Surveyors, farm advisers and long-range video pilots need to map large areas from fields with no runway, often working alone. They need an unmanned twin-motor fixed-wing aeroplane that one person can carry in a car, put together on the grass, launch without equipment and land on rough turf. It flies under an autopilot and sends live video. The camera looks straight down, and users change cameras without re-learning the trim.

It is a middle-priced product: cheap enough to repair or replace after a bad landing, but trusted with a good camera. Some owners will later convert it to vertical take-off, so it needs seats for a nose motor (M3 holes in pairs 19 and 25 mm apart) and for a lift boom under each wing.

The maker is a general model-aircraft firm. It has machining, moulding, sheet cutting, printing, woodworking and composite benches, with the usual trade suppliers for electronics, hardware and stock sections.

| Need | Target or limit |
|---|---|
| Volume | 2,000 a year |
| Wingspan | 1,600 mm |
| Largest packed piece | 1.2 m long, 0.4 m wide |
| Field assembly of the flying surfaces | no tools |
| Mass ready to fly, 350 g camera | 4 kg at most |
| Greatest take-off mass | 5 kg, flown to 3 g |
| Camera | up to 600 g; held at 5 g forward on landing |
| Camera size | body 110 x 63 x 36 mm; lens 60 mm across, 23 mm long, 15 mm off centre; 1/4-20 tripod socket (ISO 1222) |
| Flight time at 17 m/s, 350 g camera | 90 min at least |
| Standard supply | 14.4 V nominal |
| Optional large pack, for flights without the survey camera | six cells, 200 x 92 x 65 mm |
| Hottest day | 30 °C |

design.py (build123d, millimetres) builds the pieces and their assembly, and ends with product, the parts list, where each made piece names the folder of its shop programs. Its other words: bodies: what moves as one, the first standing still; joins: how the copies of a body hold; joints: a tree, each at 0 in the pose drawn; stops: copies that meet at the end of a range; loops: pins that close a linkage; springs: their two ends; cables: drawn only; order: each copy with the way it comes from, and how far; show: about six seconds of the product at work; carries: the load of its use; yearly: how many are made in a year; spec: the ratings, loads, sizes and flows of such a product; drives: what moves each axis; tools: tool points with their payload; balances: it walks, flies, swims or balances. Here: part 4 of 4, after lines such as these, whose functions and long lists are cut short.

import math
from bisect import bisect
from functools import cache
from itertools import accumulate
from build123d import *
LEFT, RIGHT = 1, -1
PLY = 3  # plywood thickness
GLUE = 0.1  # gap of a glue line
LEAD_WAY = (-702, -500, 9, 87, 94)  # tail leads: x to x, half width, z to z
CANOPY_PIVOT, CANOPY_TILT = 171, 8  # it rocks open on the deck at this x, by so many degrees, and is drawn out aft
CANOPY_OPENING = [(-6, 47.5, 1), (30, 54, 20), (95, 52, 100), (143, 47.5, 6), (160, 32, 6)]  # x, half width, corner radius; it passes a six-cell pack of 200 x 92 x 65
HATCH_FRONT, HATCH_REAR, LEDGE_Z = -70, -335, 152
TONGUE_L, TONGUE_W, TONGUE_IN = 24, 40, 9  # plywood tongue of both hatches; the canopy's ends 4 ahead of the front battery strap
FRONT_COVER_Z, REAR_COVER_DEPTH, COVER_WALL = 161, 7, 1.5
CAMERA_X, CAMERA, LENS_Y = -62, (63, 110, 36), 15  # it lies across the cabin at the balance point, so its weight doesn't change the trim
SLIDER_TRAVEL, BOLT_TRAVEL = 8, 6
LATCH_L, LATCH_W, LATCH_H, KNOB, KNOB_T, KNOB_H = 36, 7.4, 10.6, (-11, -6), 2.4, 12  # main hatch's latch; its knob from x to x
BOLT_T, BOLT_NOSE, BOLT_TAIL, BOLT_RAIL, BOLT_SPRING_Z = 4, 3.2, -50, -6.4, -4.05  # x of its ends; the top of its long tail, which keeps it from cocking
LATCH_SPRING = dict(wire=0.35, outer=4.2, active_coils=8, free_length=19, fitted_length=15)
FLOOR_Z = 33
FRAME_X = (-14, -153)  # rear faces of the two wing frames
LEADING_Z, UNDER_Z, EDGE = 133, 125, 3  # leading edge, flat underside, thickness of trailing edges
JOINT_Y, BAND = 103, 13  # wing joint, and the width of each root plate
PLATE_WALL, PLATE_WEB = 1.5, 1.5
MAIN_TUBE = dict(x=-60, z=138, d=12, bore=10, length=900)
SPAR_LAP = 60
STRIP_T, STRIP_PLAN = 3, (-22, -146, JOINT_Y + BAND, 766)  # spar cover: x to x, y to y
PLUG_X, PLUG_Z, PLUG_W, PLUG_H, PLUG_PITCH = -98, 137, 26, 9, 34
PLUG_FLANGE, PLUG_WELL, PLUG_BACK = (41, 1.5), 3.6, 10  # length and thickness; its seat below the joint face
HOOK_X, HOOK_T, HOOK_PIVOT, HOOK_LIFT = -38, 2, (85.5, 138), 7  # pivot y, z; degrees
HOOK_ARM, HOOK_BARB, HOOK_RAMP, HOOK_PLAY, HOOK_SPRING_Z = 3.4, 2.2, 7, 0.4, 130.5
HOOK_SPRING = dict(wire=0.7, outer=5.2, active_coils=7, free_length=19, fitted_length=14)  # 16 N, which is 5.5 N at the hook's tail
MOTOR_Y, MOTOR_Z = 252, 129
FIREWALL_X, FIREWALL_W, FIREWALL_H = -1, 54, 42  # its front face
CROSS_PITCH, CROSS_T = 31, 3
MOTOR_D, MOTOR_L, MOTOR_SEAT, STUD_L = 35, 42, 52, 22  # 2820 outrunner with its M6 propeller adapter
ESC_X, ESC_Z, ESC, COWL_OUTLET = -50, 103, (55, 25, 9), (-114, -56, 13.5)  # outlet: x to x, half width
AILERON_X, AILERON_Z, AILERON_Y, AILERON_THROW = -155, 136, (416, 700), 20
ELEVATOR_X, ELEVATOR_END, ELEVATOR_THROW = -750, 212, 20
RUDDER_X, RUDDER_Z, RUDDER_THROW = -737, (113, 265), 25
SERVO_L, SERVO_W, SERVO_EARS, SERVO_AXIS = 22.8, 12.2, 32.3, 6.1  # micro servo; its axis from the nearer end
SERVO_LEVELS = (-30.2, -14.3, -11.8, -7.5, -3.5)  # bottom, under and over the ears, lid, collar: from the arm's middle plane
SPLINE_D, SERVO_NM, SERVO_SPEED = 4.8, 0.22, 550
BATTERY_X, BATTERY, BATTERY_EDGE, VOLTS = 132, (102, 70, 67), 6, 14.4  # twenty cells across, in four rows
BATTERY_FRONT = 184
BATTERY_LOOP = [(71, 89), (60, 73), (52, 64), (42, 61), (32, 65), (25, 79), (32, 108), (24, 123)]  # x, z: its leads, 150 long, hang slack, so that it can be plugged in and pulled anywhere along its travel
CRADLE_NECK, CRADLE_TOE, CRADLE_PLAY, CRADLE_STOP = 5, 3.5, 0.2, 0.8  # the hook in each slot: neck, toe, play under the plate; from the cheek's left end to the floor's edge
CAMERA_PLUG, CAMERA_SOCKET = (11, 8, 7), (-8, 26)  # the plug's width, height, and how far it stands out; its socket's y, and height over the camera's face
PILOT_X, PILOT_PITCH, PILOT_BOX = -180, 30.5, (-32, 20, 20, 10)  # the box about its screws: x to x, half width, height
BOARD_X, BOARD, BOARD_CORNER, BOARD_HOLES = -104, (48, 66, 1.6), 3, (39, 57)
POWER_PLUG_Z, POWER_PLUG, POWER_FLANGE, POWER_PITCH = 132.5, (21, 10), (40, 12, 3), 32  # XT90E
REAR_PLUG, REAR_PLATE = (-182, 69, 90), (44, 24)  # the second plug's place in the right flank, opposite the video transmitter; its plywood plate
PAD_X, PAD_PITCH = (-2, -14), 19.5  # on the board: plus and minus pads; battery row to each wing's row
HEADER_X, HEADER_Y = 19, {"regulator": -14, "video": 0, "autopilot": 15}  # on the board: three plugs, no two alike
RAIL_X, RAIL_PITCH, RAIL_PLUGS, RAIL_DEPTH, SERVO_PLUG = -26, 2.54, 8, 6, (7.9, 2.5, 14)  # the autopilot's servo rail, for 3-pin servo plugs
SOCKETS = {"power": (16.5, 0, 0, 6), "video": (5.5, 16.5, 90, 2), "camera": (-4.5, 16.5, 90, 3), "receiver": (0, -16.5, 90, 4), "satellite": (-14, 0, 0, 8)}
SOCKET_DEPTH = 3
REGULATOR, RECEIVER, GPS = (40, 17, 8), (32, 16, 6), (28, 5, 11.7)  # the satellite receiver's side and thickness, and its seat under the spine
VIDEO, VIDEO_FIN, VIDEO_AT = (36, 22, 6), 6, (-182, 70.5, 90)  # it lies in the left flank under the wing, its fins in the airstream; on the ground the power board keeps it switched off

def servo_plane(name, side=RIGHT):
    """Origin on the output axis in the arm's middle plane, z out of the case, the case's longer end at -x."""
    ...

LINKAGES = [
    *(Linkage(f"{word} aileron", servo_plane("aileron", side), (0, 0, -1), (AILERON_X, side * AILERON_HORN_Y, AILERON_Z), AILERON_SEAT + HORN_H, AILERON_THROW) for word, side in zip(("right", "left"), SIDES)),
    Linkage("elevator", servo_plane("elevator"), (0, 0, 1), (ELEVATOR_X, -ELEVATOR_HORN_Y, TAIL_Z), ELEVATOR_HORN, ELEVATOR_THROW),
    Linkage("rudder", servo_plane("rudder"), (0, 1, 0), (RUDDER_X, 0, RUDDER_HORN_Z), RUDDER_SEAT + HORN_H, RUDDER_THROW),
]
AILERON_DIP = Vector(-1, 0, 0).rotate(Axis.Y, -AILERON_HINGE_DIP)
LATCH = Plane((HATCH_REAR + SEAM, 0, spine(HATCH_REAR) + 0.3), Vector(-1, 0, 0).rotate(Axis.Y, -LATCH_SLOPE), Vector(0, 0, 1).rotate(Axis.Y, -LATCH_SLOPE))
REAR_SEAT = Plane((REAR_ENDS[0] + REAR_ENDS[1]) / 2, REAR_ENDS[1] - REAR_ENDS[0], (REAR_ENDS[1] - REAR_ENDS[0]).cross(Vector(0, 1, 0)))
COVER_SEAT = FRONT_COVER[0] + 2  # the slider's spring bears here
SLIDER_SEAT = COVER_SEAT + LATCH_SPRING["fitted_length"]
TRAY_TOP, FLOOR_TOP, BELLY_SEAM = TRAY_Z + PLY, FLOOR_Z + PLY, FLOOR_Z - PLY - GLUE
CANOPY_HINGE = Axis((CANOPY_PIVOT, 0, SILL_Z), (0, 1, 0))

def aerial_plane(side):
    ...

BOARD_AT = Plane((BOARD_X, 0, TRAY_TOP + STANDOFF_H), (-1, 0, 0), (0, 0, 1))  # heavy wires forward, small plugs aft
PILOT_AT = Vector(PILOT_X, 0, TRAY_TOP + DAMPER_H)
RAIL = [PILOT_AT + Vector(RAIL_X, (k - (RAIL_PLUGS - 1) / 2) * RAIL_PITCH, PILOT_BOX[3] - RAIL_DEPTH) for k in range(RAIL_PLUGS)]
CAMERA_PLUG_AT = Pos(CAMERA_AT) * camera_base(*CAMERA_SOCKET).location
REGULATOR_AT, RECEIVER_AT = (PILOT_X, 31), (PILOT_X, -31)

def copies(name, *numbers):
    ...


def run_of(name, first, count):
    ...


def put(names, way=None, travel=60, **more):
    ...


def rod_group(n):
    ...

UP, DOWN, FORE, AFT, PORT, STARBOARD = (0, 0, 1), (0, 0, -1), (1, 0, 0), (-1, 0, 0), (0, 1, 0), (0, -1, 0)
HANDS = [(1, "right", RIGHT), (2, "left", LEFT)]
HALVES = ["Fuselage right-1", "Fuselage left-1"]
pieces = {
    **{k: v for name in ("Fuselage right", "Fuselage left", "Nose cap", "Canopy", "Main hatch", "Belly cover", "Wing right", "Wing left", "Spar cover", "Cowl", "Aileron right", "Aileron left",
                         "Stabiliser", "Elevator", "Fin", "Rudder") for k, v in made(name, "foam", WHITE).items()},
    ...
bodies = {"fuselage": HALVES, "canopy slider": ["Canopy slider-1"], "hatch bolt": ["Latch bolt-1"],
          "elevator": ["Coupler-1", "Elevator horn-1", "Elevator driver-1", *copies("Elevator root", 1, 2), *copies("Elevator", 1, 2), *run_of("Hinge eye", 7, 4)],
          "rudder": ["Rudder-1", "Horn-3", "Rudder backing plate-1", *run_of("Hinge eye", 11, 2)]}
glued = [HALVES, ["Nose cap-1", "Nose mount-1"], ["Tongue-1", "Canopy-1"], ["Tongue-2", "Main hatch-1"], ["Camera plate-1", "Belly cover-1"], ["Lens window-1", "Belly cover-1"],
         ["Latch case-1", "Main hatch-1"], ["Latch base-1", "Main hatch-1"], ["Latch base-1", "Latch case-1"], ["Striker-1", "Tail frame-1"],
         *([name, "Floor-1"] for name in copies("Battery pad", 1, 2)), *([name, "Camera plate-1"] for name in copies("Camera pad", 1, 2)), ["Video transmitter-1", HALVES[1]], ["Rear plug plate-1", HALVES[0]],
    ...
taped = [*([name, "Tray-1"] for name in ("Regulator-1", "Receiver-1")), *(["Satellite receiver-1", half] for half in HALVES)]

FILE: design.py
plugged = [["Battery plug-1", "Battery socket-1"], ["Rear plug-1", "Battery socket-2"], ["Camera plug-1", "Camera-1"], *([name, "Autopilot-1"] for name in run_of("Servo plug", 1, RAIL_PLUGS))]
pressed = [["Canopy spring-1", "Wing frame-1"], *([nut, "Floor-1"] for nut in run_of("Floor nut", 1, 4)), *([nut, "Tray-1"] for nut in run_of("Tray nut", 1, 8)),
           *([standoff_name, "Power board-1"] for standoff_name in run_of("Standoff", 1, 4))]
joints = [
    {"name": "canopy slider", "type": "slide", "on": "fuselage", "moves": "canopy slider", "at": [SLIDER_SEAT, 0, FRONT_COVER_Z + 2], "axis": AFT, "range": [0, SLIDER_TRAVEL]},
    {"name": "hatch bolt", "type": "slide", "on": "fuselage", "moves": "hatch bolt", "at": LATCH.from_local_coords((-8, 0, -7)), "axis": -LATCH.x_dir, "range": [0, BOLT_TRAVEL]},  # it rides on the main hatch
]
stops = [{"joint": joint["name"], "at": end, "between": pair} for joint, pair in zip(joints, (["Canopy slider-1", "Front cover-1"], ["Latch bolt-1", "Latch case-1"])) for end in joint["range"]]
springs = [
    {"copy": "Latch spring-1", "from": ["fuselage", [COVER_SEAT, 0, FRONT_COVER_Z + 2.2]], "to": ["canopy slider", [SLIDER_SEAT, 0, FRONT_COVER_Z + 2.2]]},
    {"copy": "Latch spring-2", **{end: [body, LATCH.from_local_coords((-LATCH_L + COVER_WALL + x, 0, BOLT_SPRING_Z))] for end, body, x in (("from", "fuselage", 0), ("to", "hatch bolt", LATCH_SPRING["fitted_length"]))}},
]
loops, drives, sides_order = [], [], []

for n, word, side in HANDS:
    wing, half, out, inward = f"Wing {word}-1", HALVES[n - 1], (0, side, 0), (0, -side, 0)
    stub_plate, panel_plate, aileron = f"Stub plate {word}-1", f"Panel plate {word}-1", f"Aileron {word}-1"
    forks, eyes = run_of("Hinge fork", 3 * n - 2, 3), run_of("Hinge eye", 3 * n - 2, 3)
    tail_forks, tail_eyes = run_of("Hinge fork", 5 + 2 * n, 2), run_of("Hinge eye", 5 + 2 * n, 2)
    bearers, nuts = run_of("Bearer", 2 * n - 1, 2), run_of("Firewall nut", 4 * n - 3, 4)
    one, pivot = {name: f"{name}-{n}" for name in pieces}, [HOOK_X, side * HOOK_PIVOT[0], HOOK_PIVOT[1]]
    bodies[f"{word} wing"] = [wing, panel_plate, *forks, *bearers, *nuts, *run_of("Motor screw", 4 * n - 3, 4), *run_of("Cross screw", 4 * n - 3, 4), *run_of("Catch screw", 2 * n - 1, 2),
                              *run_of("Connector screw", 3 + 2 * n, 2), *run_of("Motor bearing", 2 * n - 1, 2),
                              *(one[name] for name in ("Catch plate", "Root plug", "Main sleeve", "Rear sleeve", "Tip spar", "Spar cover", "Hard point", "Boom nut", "Cowl", "Firewall", "Motor cross",
                                                       "Motor base", "Motor stator", "Speed controller", "Servo case"))]
    bodies[f"{word} hook"] = [one["Hook"]]
    bodies[f"{word} propeller"] = [one["Motor bell"], f"Propeller {word}-1", one["Propeller washer"], one["Spinner nut"]]
    bodies[f"{word} aileron"] = [aileron, one["Horn"], one["Aileron backing plate"], *eyes]
    glued += [*([name, half] for name in (stub_plate, one["Tail plate"], one["Stiffener"], one["Saddle"], one["Aerial"])),
              *([name, cross] for name in (stub_plate, one["Saddle"]) for cross in ("Main cross sleeve-1", "Rear cross sleeve-1")),
              *([name, wing] for name in (panel_plate, *forks, *bearers, *(one[k] for k in ("Main sleeve", "Rear sleeve", "Tip spar", "Spar cover", "Hard point", "Cowl", "Firewall", "Servo case")))),
              *([name, other] for name in bearers for other in (one["Firewall"], one["Main sleeve"])), [panel_plate, one["Main sleeve"]], [panel_plate, one["Rear sleeve"]],
              [one["Tip spar"], one["Main sleeve"]], [one["Stiffener"], "Wing frame-2"], [one["Stiffener"], "Tail frame-1"],
              *([name, aileron] for name in (one["Horn"], *eyes)), [one["Horn"], one["Aileron backing plate"]],
              *([name, one["Stabiliser"]] for name in (one["Stabiliser plate"], *tail_forks)), *([name, one["Elevator"]] for name in (one["Elevator root"], *tail_eyes))]
    taped.append([one["Speed controller"], one["Cowl"]])
    pressed += [[one["Hook pin"], stub_plate], *([insert, one["Tail plate"]] for insert in copies("Tail insert", n, n + 2)), [one["Boom nut"], one["Hard point"]], *([nut, one["Firewall"]] for nut in nuts)]
    joints += [
        {"name": f"{word} hook", "type": "hinge", "on": "fuselage", "moves": f"{word} hook", "at": pivot, "axis": [side, 0, 0], "range": [0, HOOK_LIFT]},
        {"name": f"{word} wing", "type": "slide", "on": "fuselage", "moves": f"{word} wing", "at": [MAIN_TUBE["x"], side * JOINT_Y, MAIN_TUBE["z"]], "axis": out,
         "range": [0, MAIN_TUBE["length"] / 2 - JOINT_Y + 5], "comes_out": True, "after": {f"{word} hook": HOOK_LIFT}, "holds_by": [one["Hook"], one["Catch plate"]]},
        {"name": f"{word} propeller", "type": "hinge", "on": f"{word} wing", "moves": f"{word} propeller", "at": [FIREWALL_X + MOTOR_L / 2, side * MOTOR_Y, MOTOR_Z], "axis": [side, 0, 0]},
    ]
    stops += [{"joint": f"{word} hook", "at": 0, "between": [one["Hook"], one["Catch plate"]]}, {"joint": f"{word} hook", "at": HOOK_LIFT, "between": [one["Hook"], stub_plate]},
              {"joint": f"{word} wing", "at": 0, "between": [panel_plate, stub_plate]}]
    springs.append({"copy": one["Hook spring"], **{end: [body, [HOOK_X, side * (JOINT_Y - GLUE - PLATE_WEB - y), HOOK_SPRING_Z]]
                                                   for end, body, y in (("from", "fuselage", 0), ("to", f"{word} hook", HOOK_SPRING["fitted_length"]))}})
    drives.append({"joint": f"{word} propeller", "by": [one["Motor stator"], one["Motor bell"]], "rated": 0.3, "peak": 0.42, "speed": 11000 * 6})
    sides_order += [
        {"group": f"{word} stub plate", "steps": [put(stub_plate), put(one["Root socket"], out), put(run_of("Connector screw", 2 * n - 1, 2), out, 30)]},
        {"group": f"{word} panel plate", "steps": [put(panel_plate), put(one["Catch plate"], out), put(run_of("Catch screw", 2 * n - 1, 2), out, 30)]},
        {"group": f"{word} motor", "steps": [put([one["Motor base"], *run_of("Motor bearing", 2 * n - 1, 2), one["Motor stator"], one["Motor bell"]]), put(one["Motor cross"], AFT), put(run_of("Motor screw", 4 * n - 3, 4), AFT, 30)]},
        {"group": f"{word} motor mount", "steps": [put(one["Firewall"]), put(nuts, AFT, 20), put(bearers, AFT, 20)]},
        {"group": f"{word} hard point", "steps": [put(one["Hard point"]), put(one["Boom nut"], UP, 20)]},
        {"group": f"{word} aileron", "steps": [put(aileron), put(one["Horn"], DOWN), put(one["Aileron backing plate"], UP), *(put([a, b], -AILERON_DIP, 30) for a, b in zip(forks, eyes))]},
        {"group": f"{word} aileron servo", "steps": [put([one["Servo case"], one["Servo output"]]), put(one["Servo arm"], out, 20)]},
        rod_group(n),
        {"group": f"{word} spar", "steps": [put(one["Main sleeve"]), put(one["Tip spar"], out, SPAR_LAP + 10)]},
        {"group": f"{word} wing", "steps": [
            put(wing), put([f"@{word} motor mount", f"@{word} hard point", one["Rear sleeve"]], DOWN), put(f"@{word} spar", inward, 640), put(f"@{word} panel plate", inward, 40),
            put(one["Spar cover"], DOWN), put(one["Cowl"], DOWN), put(one["Root plug"], inward, 30), put(run_of("Connector screw", 3 + 2 * n, 2), inward, 30),
            put(one["Speed controller"], path=[[COWL_OUTLET[1] - ESC_X - ESC[0] / 2, 0, 0], [0, 0, -40]]), put(f"@{word} motor", FORE), put(run_of("Cross screw", 4 * n - 3, 4), FORE, 90),
            put(f"@{word} aileron servo", DOWN), put(f"@{word} aileron", AFT, 80), put(f"@{word} aileron rod", DOWN),
            put(run_of("Clevis pin", 2 * n - 1, 2), out, 15),
            # the stub plate is latched to its wing, which then lines it up while it is glued to the fuselage
            put(f"@{word} stub plate", inward, 30), put(one["Hook spring"], inward, 30),
            put(one["Hook"], turn={"at": pivot, "axis": [side, 0, 0], "angle": HOOK_LIFT - 0.5}, path=[[0, -side * 40, 0]]), put(one["Hook pin"], FORE, 20)]},
        put(f"@{word} wing", out, 360),
        put(one["Aerial"], aerial_plane(side).z_dir, 40),
        put(f"Propeller {word}-1", FORE), put(one["Propeller washer"], FORE), put(one["Spinner nut"], FORE),
    ]

for n, link in enumerate(LINKAGES, 1):
    carrier = link.name.replace("aileron", "wing") if "aileron" in link.name else "fuselage"
    bodies[f"{link.name} servo"] = [f"Servo output-{n}", f"Servo arm-{n}"]
    bodies[f"{link.name} rod"] = [f"Pushrod-{n}", *(copy for name in ("Clevis", "Clevis pin", "Rod nut") for copy in run_of(name, 2 * n - 1, 2))]
    plugged += [[f"Servo arm-{n}", f"Servo output-{n}"], *([f"Clevis pin-{k}", f"Clevis-{k}"] for k in (2 * n - 1, 2 * n))]
    line = [abs(v) for v in link.axis]
    joints += [{"name": link.name, "type": "hinge", "on": carrier, "moves": link.name, "at": link.hinge, "axis": line, "range": [-link.throw, link.throw]},
               {"name": f"{link.name} servo", "type": "hinge", "on": carrier, "moves": f"{link.name} servo", "at": link.servo.origin, "axis": line},
               {"name": f"{link.name} rod", "type": "hinge", "on": f"{link.name} servo", "moves": f"{link.name} rod", "at": link.pins[0], "axis": line}]
    loops.append({"between": [f"{link.name} rod", link.name], "at": link.pins[1], "axis": line})
    drives.append({"joint": link.name, "by": [f"Servo case-{n}", f"Servo output-{n}"], "rated": round(SERVO_NM * link.ratio / 3, 2), "peak": round(SERVO_NM * link.ratio * 0.95, 2),
                   "speed": round(SERVO_SPEED / link.ratio)})


def tail_half_steps(n, out):
    hinges = zip(run_of("Hinge fork", 5 + 2 * n, 2), run_of("Hinge eye", 5 + 2 * n, 2))
    return [{"group": f"elevator {n}", "steps": [put(f"Elevator-{n}"), put(f"Elevator root-{n}", (0, -out[1], 0), 30), *(put(list(pair), FORE, 30) for pair in hinges)]},
            {"group": f"tail half {n}", "steps": [put(f"Stabiliser-{n}"), put(f"Stabiliser plate-{n}", (0, -out[1], 0), 30), put(f"@elevator {n}", AFT)]},
            put(f"@tail half {n}", out, 100), put(f"Tail screw-{n}", DOWN, 30)]


def rod_steps(n):
    link = LINKAGES[n - 1]
    return [rod_group(n), put(f"@{link.name} rod", link.arm_way, 30), put(run_of("Clevis pin", 2 * n - 1, 2), link.axis, 15)]


order = [
    put(HALVES[0]),
    {"group": "rear socket", "steps": [put("Rear plug plate-1"), put("Battery socket-2", PORT, 20), put(copies("Socket screw", 3, 4), STARBOARD, 30)]},
    put("@rear socket", PORT, 100),
    # the electrics go onto the plywood frame on the bench; board and autopilot come out again straight up through the main hatch
    {"group": "power board", "steps": [put("Power board-1"), put(run_of("Standoff", 1, 4), DOWN, 20)]},
    {"group": "tray", "steps": [
        put("Tray-1"), put(run_of("Tray nut", 1, 8), DOWN, 20), put("Saddle-1", STARBOARD, 20), put("Socket rib-1", PORT, 20), put("Saddle-2", PORT, 20), put("Wing frame-1", FORE, 30), put("Wing frame-2", AFT, 70),
        put("@power board", UP), put(run_of("Board screw", 1, 4), UP), put("Battery socket-1", AFT, 20), put(copies("Socket screw", 1, 2), FORE, 30),
        put(["Regulator-1", "Receiver-1", *run_of("Damper", 1, 4)], UP), put("Autopilot-1", UP), put(run_of("Autopilot screw", 1, 4), UP)]},
    {"group": "frame", "steps": [put("Floor-1"), put([*run_of("Floor nut", 1, 4), *copies("Battery pad", 1, 2)], UP, 20), put("@tray", UP)]},
    put("Stiffener-1", PORT, 100), put(["@frame", "Tail frame-1", "Nose mount-1", "Fin rod-1", "Elevator bush-1"], PORT, 160),
    {"group": "left half", "steps": [put(HALVES[1]), put("Stiffener-2", STARBOARD, 100), put("Video transmitter-1", PORT, 30)]},
    put("@left half", PORT, 120), put(["Main cross sleeve-1", "Rear cross sleeve-1"], PORT, 220), put("Nose cap-1", FORE),
    {"group": "front cover", "steps": [put("Front cover-1"), put("Canopy slider-1", DOWN, 20), put("Latch spring-1", DOWN, 20)]},
    put("@front cover", UP), put("Canopy spring-1", UP, 40), put("Satellite receiver-1", REAR_SEAT.z_dir), put("Rear cover-1", REAR_SEAT.z_dir),
    *(put(name, UP) for name in run_of("Servo plug", 1, RAIL_PLUGS)),
    *({"group": f"tail plate {n}", "steps": [put(f"Tail plate-{n}"), put(f"Tail insert-{n}", DOWN, 20), put(f"Tail insert-{n + 2}", UP, 20)]} for n in (1, 2)),
    put("@tail plate 1", STARBOARD, 30), put("@tail plate 2", PORT, 30),
    {"group": "coupler", "steps": [put("Coupler-1"), put("Elevator horn-1", STARBOARD, 60)]},
    {"group": "elevator servo", "steps": [put(["Servo case-3", "Servo output-3"]), put("Servo arm-3", STARBOARD, 20)]},
    put("@coupler", STARBOARD, 130), put("Elevator driver-1", PORT, 60), put("@elevator servo", DOWN, 70), *rod_steps(3),
    {"group": "rudder", "steps": [put("Rudder-1"), put("Horn-3", PORT), put("Rudder backing plate-1", STARBOARD), *(put([f"Hinge fork-{k}", f"Hinge eye-{k}"], FORE, 30) for k in (11, 12))]},
    {"group": "rudder servo", "steps": [put(["Servo case-4", "Servo output-4"]), put("Servo arm-4", UP, 20)]},
    {"group": "fin", "steps": [put("Fin-1"), put("@rudder servo", PORT), put("@rudder", AFT, 80), *rod_steps(4)]},
    put("@fin", UP, 110), put("Tail tube-1", PORT, 220), *tail_half_steps(1, STARBOARD), *tail_half_steps(2, PORT),
    {"group": "camera bay", "steps": [put("Camera plate-1"), put(copies("Camera cheek", 1, 2), path=[[0, CRADLE_TOE + CRADLE_PLAY, 0], [0, 0, 30]]), put(copies("Camera pad", 1, 2), UP), put("Camera-1", UP), put("Tripod screw-1", AFT, 20),
                                      put("Camera strap-1", in_place="wound"), put("Belly cover-1", DOWN), put("Lens window-1", DOWN), put("Camera plug-1", AFT, 20)]},
    put("@camera bay", DOWN, 90), put(run_of("Belly screw", 1, 4), DOWN),
    # the battery is lowered between the open ends of its straps and slid forward under the deck
    put("Battery-1", path=[[CANOPY_OPENING[-2][0] - BATTERY_FRONT, 0, 0], [0, 0, 150]]), put(copies("Battery strap", 1, 2), in_place="wound"), put("Battery plug-1", path=[[22, 0, 0], [0, 0, 70]]),
    put(["Main tube-1", "Rear tube-1"], PORT, 600), *sides_order,
    {"group": "latch", "steps": [put("Latch case-1"), put("Latch spring-2", -LATCH.z_dir, 20), put("Latch bolt-1", -LATCH.z_dir, 30), put("Latch base-1", -LATCH.z_dir, 20)]},
    {"group": "main hatch", "steps": [put("Main hatch-1"), put("Tongue-2", DOWN), put("@latch", -LATCH.z_dir, 40)]},
    # the striker is glued in over the shut hatch's bolt, which lines it up
    put("@main hatch", turn={"at": [HATCH_FRONT, 0, FRONT_COVER_Z], "axis": PORT, "angle": 5}, path=[[-14, 0, 1.2], [0, 0, 60]]), put("Striker-1", UP, 30),
    {"group": "canopy", "steps": [put("Canopy-1"), put("Tongue-1", DOWN)]},
    put("@canopy", turn={"at": CANOPY_HINGE.position, "axis": PORT, "angle": CANOPY_TILT}, path=[Vector(-TONGUE_IN, 0, 0).rotate(Axis.Y, CANOPY_TILT), [0, 0, 80]]),
    put("Rear plug-1", STARBOARD, 40),  # last, when all hands are behind the propellers
]


def lead(d, colours, start, points, end, body="fuselage", side=LEFT):
    """Cores side by side, one of each colour, from start to end, each (point, heading), through points; side mirrors them."""
    places = [Vector(p) for p in (start[0], *points, end[0])]
    headings = [h.normalized() for h in (Vector(start[1]), *((b - a).normalized() + (c - b).normalized() for a, b, c in zip(places, places[1:], places[2:])), Vector(end[1]))]
    beside = [headings[0].cross(next(h for h in headings if h.cross(headings[0]).length > 0.1)).normalized()]
    for heading in headings[1:]:
        beside.append((beside[-1] - heading * heading.dot(beside[-1])).normalized())
    colours = colours.split()
    return [{"d": d, "finish": f"{colour} rubber",
             "through": [[body, *([v.X, side * v.Y, v.Z] for v in (p + b * d * (k - (len(colours) - 1) / 2), h))] for p, h, b in zip(places, headings, beside)]} for k, colour in enumerate(colours)]


def pad(pole, row):
    """On the power board; pole 0 is plus; row 0 is the battery's, 1 the left wing's, -1 the right wing's."""
    return BOARD_AT.from_local_coords((PAD_X[pole], -row * PAD_PITCH, BOARD[2]))


def header(name):
    """In one of the power board's three plugs."""
    return BOARD_AT.from_local_coords((HEADER_X, HEADER_Y[name], BOARD[2] + 2))


def socket(name):
    """The floor of one of the autopilot's signal sockets."""
    return PILOT_AT + Vector(*SOCKETS[name][:2], PILOT_BOX[3] - SOCKET_DEPTH)


def rail(place):
    """The top of a plug on the servo rail, from the right: regulator, right throttle, right aileron, elevator, rudder, left aileron, left throttle, regulator."""
    return RAIL[place] + Vector(0, 0, SERVO_PLUG[2])


TRUNK_D, BRANCH_D, PHASE_D, FEED_D, SIGNAL_D, COAX_D = 4.3, 3.5, 2.6, 1.4, 1.1, 1.2  # silicone wire of 12, 14, 16, 22 and 26 AWG; aerial lead
PAIR, SERVO_CORES = "red black", "brown red orange"
SOCKET_Y, PLUG_Y = (JOINT_Y + way * (GLUE + PLUG_WELL + PLUG_BACK) for way in (-1, 1))
POLES = [(0, "red", -5.5, PLUG_X - 7), (1, "black", 5.5, PLUG_X + 7)]  # pole, colour, y in the XT90, x in the wing connector
LEAD_Z = sum(LEAD_WAY[3:]) / 2
ESC_REAR, ESC_FRONT, ESC_MID = ESC_X - ESC[0] / 2, ESC_X + ESC[0] / 2 - 5, ESC_Z + ESC[2] / 2

# 14.4 V rail: the battery gives 100 A against 83 A at both motors' peak, and only its 100 A fuse, at a short circuit, cuts it off in flight; by anti-spark XT90s (90 A) and 12 AWG to the power board.
#   The rear plug, a loop in the plus lead, is the hard stop. The autopilot arms and disarms the motors, and cuts only the throttle on over-current or low volts, so the aeroplane glides under control.
#   The board splits the current over two 1 milliohm shunts and 14 AWG to the wing connectors (40 A each). Ahead of the shunts it feeds three loads, each by its own fuse and its own kind of plug:
#   regulator (2.4 A; 5 A fuse, JST VH, 22 AWG), video transmitter (0.3 A; 1 A fuse, a MOSFET switch, 2-pin JST PH) and autopilot (0.3 A; 1 A fuse, 6-pin JST PH, with volts, both currents and that switch's line).
#   Cruising at 17 m/s takes about 8 A, so the 15 Ah last about 100 minutes.
# 5 V servo rail: the regulator gives 5 A, by two 3 A plugs, to the autopilot's servo pins, which feed only the four servos (0.8 A each, stalled).
# 5 V logic rail: the autopilot's own converter gives 1 A to its processor, the receiver and the satellite receiver.
# Each motor (28 A rated, 40 A peak; 23 A and 13 N of thrust at full throttle): its 40 A speed controller in the nacelle, by three 16 AWG leads; it senses the rotor through them and brakes electrically.
# Each wing connector's four small contacts: ground, 5 V, aileron pulse and throttle pulse, from two plugs on the servo rail.
# Elevator and rudder servos: their own plugs on the rail, by leads along the tail cone. Each servo has its own driver and potentiometer.
# The JST plugs, and the bullet plugs under the main hatch and in the nacelles at which the heavy leads part, aren't drawn
# Inputs of the autopilot: receiver (with telemetry) and satellite receiver (serial and compass), volts and both currents, camera (shutter and composite video), which goes on to the video transmitter.
# Heat: the video transmitter is off until the autopilot raises the switch's line: in flight, above 10 m/s, where its 2.5 W leave by 30 cm2 of fins in the airstream (15 K),
# So case, glue and foam stay under 50 C on a day of 30 C. The cabin's air comes in by the two scoops and leaves under the tail cone.
leads = [
    *(lead(TRUNK_D, colour, ((BATTERY_X - BATTERY[0] / 2, y, 92), AFT), [(along, y, z) for along, z in BATTERY_LOOP], ((FRAME_X[0] + PLY + 15, y, POWER_PLUG_Z), AFT)) for pole, colour, y, x in POLES),
    *(lead(TRUNK_D, colour, ((FRAME_X[0] + PLY - 14, y, POWER_PLUG_Z), AFT), [(-55, y, 126), *(pad(pole, 0) + Vector(dx, y * share, dz) for dx, share, dz in ((19, 0.9, 15), (5.5, 0.4, 11.5)))], (pad(pole, 0), DOWN)) for pole, colour, y, x in POLES[1:]),
    # the plus lead runs under the tray to the rear plug, and back up through the tray's window beside the board
    lead(TRUNK_D, "red", ((FRAME_X[0] + PLY - 14, POLES[0][2], POWER_PLUG_Z), AFT), [(-50, -12, 124), (-64, -20, 107), (-82, -26, 96), (-110, -29, 94), (-150, -32, 92), (-176, -37, 91)],
         ((REAR_PLUG[0] - 5.5, 14 - REAR_PLUG[1], REAR_PLUG[2]), STARBOARD)),
    lead(TRUNK_D, "red", ((REAR_PLUG[0] + 5.5, 14 - REAR_PLUG[1], REAR_PLUG[2]), PORT), [(-166, -43, 91), (-140, -41, 93), (-114, -40, 98), (-103, -38.5, 110), (-97, -34, 121), (-96.5, -22, 126), (-98.5, -7, 124.5)],
         (pad(0, 0), DOWN)),
    lead(FEED_D, PAIR, (header("regulator"), UP), [(-130, 18, 126), (-141, 26, 120), (-150, REGULATOR_AT[1], 114)], ((REGULATOR_AT[0] + REGULATOR[0] / 2, REGULATOR_AT[1], TRAY_TOP + 4), AFT)),
    lead(FEED_D, PAIR, ((REGULATOR_AT[0] - REGULATOR[0] / 2, REGULATOR_AT[1] - 3, TRAY_TOP + 4), AFT), [(-210, 27, 122), (-208, 23, 138), (-206, 15, 143)], (rail(7), DOWN)),
    lead(FEED_D, PAIR, ((REGULATOR_AT[0] - REGULATOR[0] / 2, REGULATOR_AT[1] + 3, TRAY_TOP + 4), AFT), [(-216, 26, 113), (-219, 0, 113), (-215, -23, 122), (-208, -23, 138), (-206, -15, 143)], (rail(0), DOWN)),
    lead(SIGNAL_D, PAIR, (header("video"), UP), [(-129, 2, 123), (-140, 12, 116), (-145, 28, 103), (-160, 40, 95), (VIDEO_AT[0] + 5, 54, VIDEO_AT[2])], (Vector(VIDEO_AT) + Vector(5, 0, 0), PORT)),
    lead(SIGNAL_D, "green black white yellow blue red", (header("autopilot"), UP), [(-124, -14, 138), (-135, -11, 147), (-152, -5, 147), (-163, 0, 138)], (socket("power"), DOWN)),
    lead(SIGNAL_D, "black red white yellow", ((RECEIVER_AT[0], RECEIVER_AT[1] - 2, TRAY_TOP + RECEIVER[2]), UP), [(PILOT_X, -31, 128), (PILOT_X, -23, 134)], (socket("receiver"), DOWN)),
    lead(SIGNAL_D, "black yellow", (socket("video"), UP), [(-174.5, 26, 134), (-178, 46, 122), (-185, 54, 98)], (Vector(VIDEO_AT) - Vector(5, 0, 0), PORT)),
    lead(SIGNAL_D, "black yellow white", (CAMERA_PLUG_AT.position + Vector(-CAMERA_PLUG[2] / 2, 0, CAMERA_PLUG[1] / 2), UP),  # its loop follows the camera bay 140 down, through the floor's notch
         [(-103, -8, 78), (-120, -10, 78), (-145, -16, 56), (-190, -22, 46), (-225, -5, 44), (-228, 25, 54), (-214, 40, 78), (-200, 48, 102), (-190, 45, 123), (-184.5, 26, 134)], (socket("camera"), DOWN)),
    lead(SIGNAL_D, "black red white yellow blue green", (socket("satellite"), UP), [(-195, 0, 146), (-208, 0, 156), (-235, 0, 146), (-280, 0, 124), (HATCH_REAR, 0, 118), (-385, 0, 116),
                                                                                    REAR_SEAT.from_local_coords((GPS[0] / 2 + 6, 0, -18))], (REAR_SEAT.from_local_coords((GPS[0] / 2, 0, 2.5 - GPS[2])), -REAR_SEAT.x_dir)),
    lead(SIGNAL_D, SERVO_CORES, (rail(3), UP), [(-213, -3, 143), (-235, -6, 132), (HATCH_REAR, -6, 104), (-470, -6, LEAD_Z), (-520, -6, LEAD_Z), (-620, -6, LEAD_Z),
                                                (-660, -6, LEAD_Z), (-688, -5, LEAD_Z), (-696, -3, 83.5)], (servo_plane("elevator").from_local_coords((-6, 0, SERVO_LEVELS[0])), STARBOARD)),
    lead(SIGNAL_D, SERVO_CORES, (rail(4), UP), [(-213, 3, 143), (-235, 6, 132), (HATCH_REAR, 6, 104), (-470, 6, LEAD_Z), (-520, 6, LEAD_Z), (-620, 6, LEAD_Z),
                                                (-660, 6, LEAD_Z), (-686, 5.5, LEAD_Z), (-694, 4.5, 99), (-694, 4.5, 115), (-693.6, 4.5, 131), (-689.5, 4.5, 140), (-685.5, 4.5, 148)],
         (servo_plane("rudder").from_local_coords((SERVO_AXIS, -1.5, SERVO_LEVELS[0] + 5)), (1, 0, 1.5))),
]

for n, word, side in HANDS:
    wing = dict(body=f"{word} wing", side=side)
    leads += [
        *(lead(BRANCH_D, colour, (pad(pole, 1), UP), [(x + 1, 29, 131), (x, 48, PLUG_Z)], ((x, SOCKET_Y, PLUG_Z), PORT), side=side) for pole, colour, y, x in POLES),
        *(lead(SIGNAL_D, cores, (rail(place), UP), [(-199, 12 + 4 * k, 147), (-175, 21 + 4 * k, 147), (-135, 22 + 4 * k, 146), (-106 - 2 * k, 26 + 4 * k, 142), (PLUG_X, 48, PLUG_Z + 2.6 * k - 1.3)],
               ((PLUG_X, SOCKET_Y, PLUG_Z + 2.6 * k - 1.3), PORT), side=side) for k, (place, cores) in enumerate(((5, SERVO_CORES), (6, "white")))),
        lead(COAX_D, "grey", ((RECEIVER_AT[0] - RECEIVER[0] / 2, RECEIVER_AT[1] + 3 * side, TRAY_TOP + 3), AFT),
             [(-240, -28 + 3 * side, 112), (HATCH_REAR, -16 + 3 * side, 112), (-440, 5 * side - 3, 110), (-468, 6.5 * side, 109)], (aerial_plane(side).origin, aerial_plane(side).z_dir)),
        *(lead(BRANCH_D, colour, ((x, PLUG_Y, PLUG_Z), PORT), [(-95 + 4.5 * pole, 160, 134), (-95 + 4.5 * pole, 215, 134), (-95 + 4.5 * pole, 237 + 6 * pole, 134), (-95 + 2 * pole, 248 + 8 * pole, 122)],
               ((ESC_REAR, MOTOR_Y - 5 + 10 * pole, ESC_MID), FORE), **wing) for pole, colour, y, x in POLES),
        lead(SIGNAL_D, "black white", ((PLUG_X, PLUG_Y, PLUG_Z - 1.3), PORT), [(-92, 138, 132), (-86, 165, 132), (-86, 215, 132), (-86, 243, 132), (-86, MOTOR_Y, 121)], ((ESC_REAR + 5, MOTOR_Y, ESC_MID + 3), FORE), **wing),
        lead(SIGNAL_D, SERVO_CORES, ((PLUG_X, PLUG_Y, PLUG_Z + 1.3), PORT), [(-92, 138, 139), (-83, 170, 137), (-83, 220, 136), (-83, 290, 136), (-86, 440, 135)],
             (servo_plane("aileron", LEFT).from_local_coords((2, -2, SERVO_LEVELS[0])), PORT), **wing),
        *(lead(PHASE_D, colour, ((ESC_FRONT, MOTOR_Y + 6 * k, ESC_MID), FORE), [(-15, MOTOR_Y + 4 * k, 109), (FIREWALL_X - PLY - 3, MOTOR_Y + 3 * k, MOTOR_Z - 19.4), (FIREWALL_X, MOTOR_Y + 2.8 * k, MOTOR_Z - 18.9)],
               ((FIREWALL_X + CROSS_T + 4.3, MOTOR_Y + 2.7 * k, MOTOR_Z - 12.4), (1, 0, 4)), **wing) for k, colour in ((-1, "red"), (0, "yellow"), (1, "black"))),
    ]

product = {
    "name": "Twin-motor foam survey aeroplane, 1600 mm span",
    "yearly": 2000,
    "pieces": pieces,
    "bodies": bodies,
    "joins": [*([*pair, "glue"] for pair in glued), *([*pair, "press"] for pair in pressed),
              *([*pair, "glue"] for pair in taped),  # double-sided tape, which peels off
              *([*pair, "press"] for pair in plugged),  # the XT90, the camera's plug and the servo plugs hold by their sprung contacts, a servo arm by its spline and screw, a clevis pin by its barb
              # straps close on hook-and-loop
              *([strap_name, other, "tie"] for strap_name in copies("Battery strap", 1, 2) for other in ("Battery-1", "Floor-1")),
              *(["Camera strap-1", other, "tie"] for other in ("Camera-1", "Camera plate-1"))],
    "joints": joints,
    "stops": stops,
    "loops": loops,
    "springs": springs,
    "drives": drives,
    "tools": [{"on": "Camera plate-1", "at": [CAMERA_X, LENS_Y, FLOOR_Z], "payload_kg": 0.6}],
    "carries": [{"on": ["Camera plate-1"], "newtons": 18}, {"on": ["Floor-1"], "newtons": 80}],  # the heaviest camera and battery at 3 g
    "balances": True,
    "cables": [core for cores in leads for core in cores],
    "order": order,
    "show": [
        {"move": {"right aileron": AILERON_THROW, "left aileron": -AILERON_THROW, "rudder": RUDDER_THROW, "right propeller": 720, "left propeller": 720}, "seconds": 1.5, "steady": True},
        {"move": {"right aileron": -AILERON_THROW, "left aileron": AILERON_THROW, "rudder": -RUDDER_THROW, "right propeller": 2160, "left propeller": 2160}, "seconds": 1.5, "steady": True},
        {"move": {"right aileron": 0, "left aileron": 0, "rudder": 0, "elevator": ELEVATOR_THROW, "right propeller": 3240, "left propeller": 3240}, "seconds": 1, "steady": True},
        {"move": {"elevator": -ELEVATOR_THROW, "right propeller": 4320, "left propeller": 4320}, "seconds": 1, "steady": True},
        {"move": {"elevator": 0, "right propeller": 5400, "left propeller": 5400}, "seconds": 1, "steady": True},
    ],
    "spec": {
        "size": [1070, 1600, None],
        "grams": 2867 + 350,
        "volts": VOLTS,
        "loads": [*({"on": f"Wing {word}-1", "newtons": 74, "way": UP, "at": [MAIN_TUBE["x"], side * 350, UNDER_Z + STRIP_T]} for n, word, side in HANDS),  # 3 g at 5 kg
                  *({"on": f"Wing {word}-1", "newtons": 27, "way": UP, "at": [MAIN_TUBE["x"], side * 610, UNDER_Z + STRIP_T]} for n, word, side in HANDS),  # its share beyond the main tube's end
                  *({"on": f"Motor bell-{n}", "newtons": 16, "way": FORE} for n, word, side in HANDS),  # static thrust on a full battery
                  *({"on": "Battery socket-1", "newtons": 60, "way": way} for way in (AFT, FORE)),  # the XT90 pushed in and pulled out
                  *({"on": "Battery socket-2", "newtons": 60, "way": way} for way in (PORT, STARBOARD)),  # and the rear plug
                  {"on": "Camera-1", "newtons": 30, "way": FORE}, {"on": "Camera-1", "newtons": 18, "way": UP}],  # the heaviest camera braked at 5 g, and lifted at 3 g
    },
}
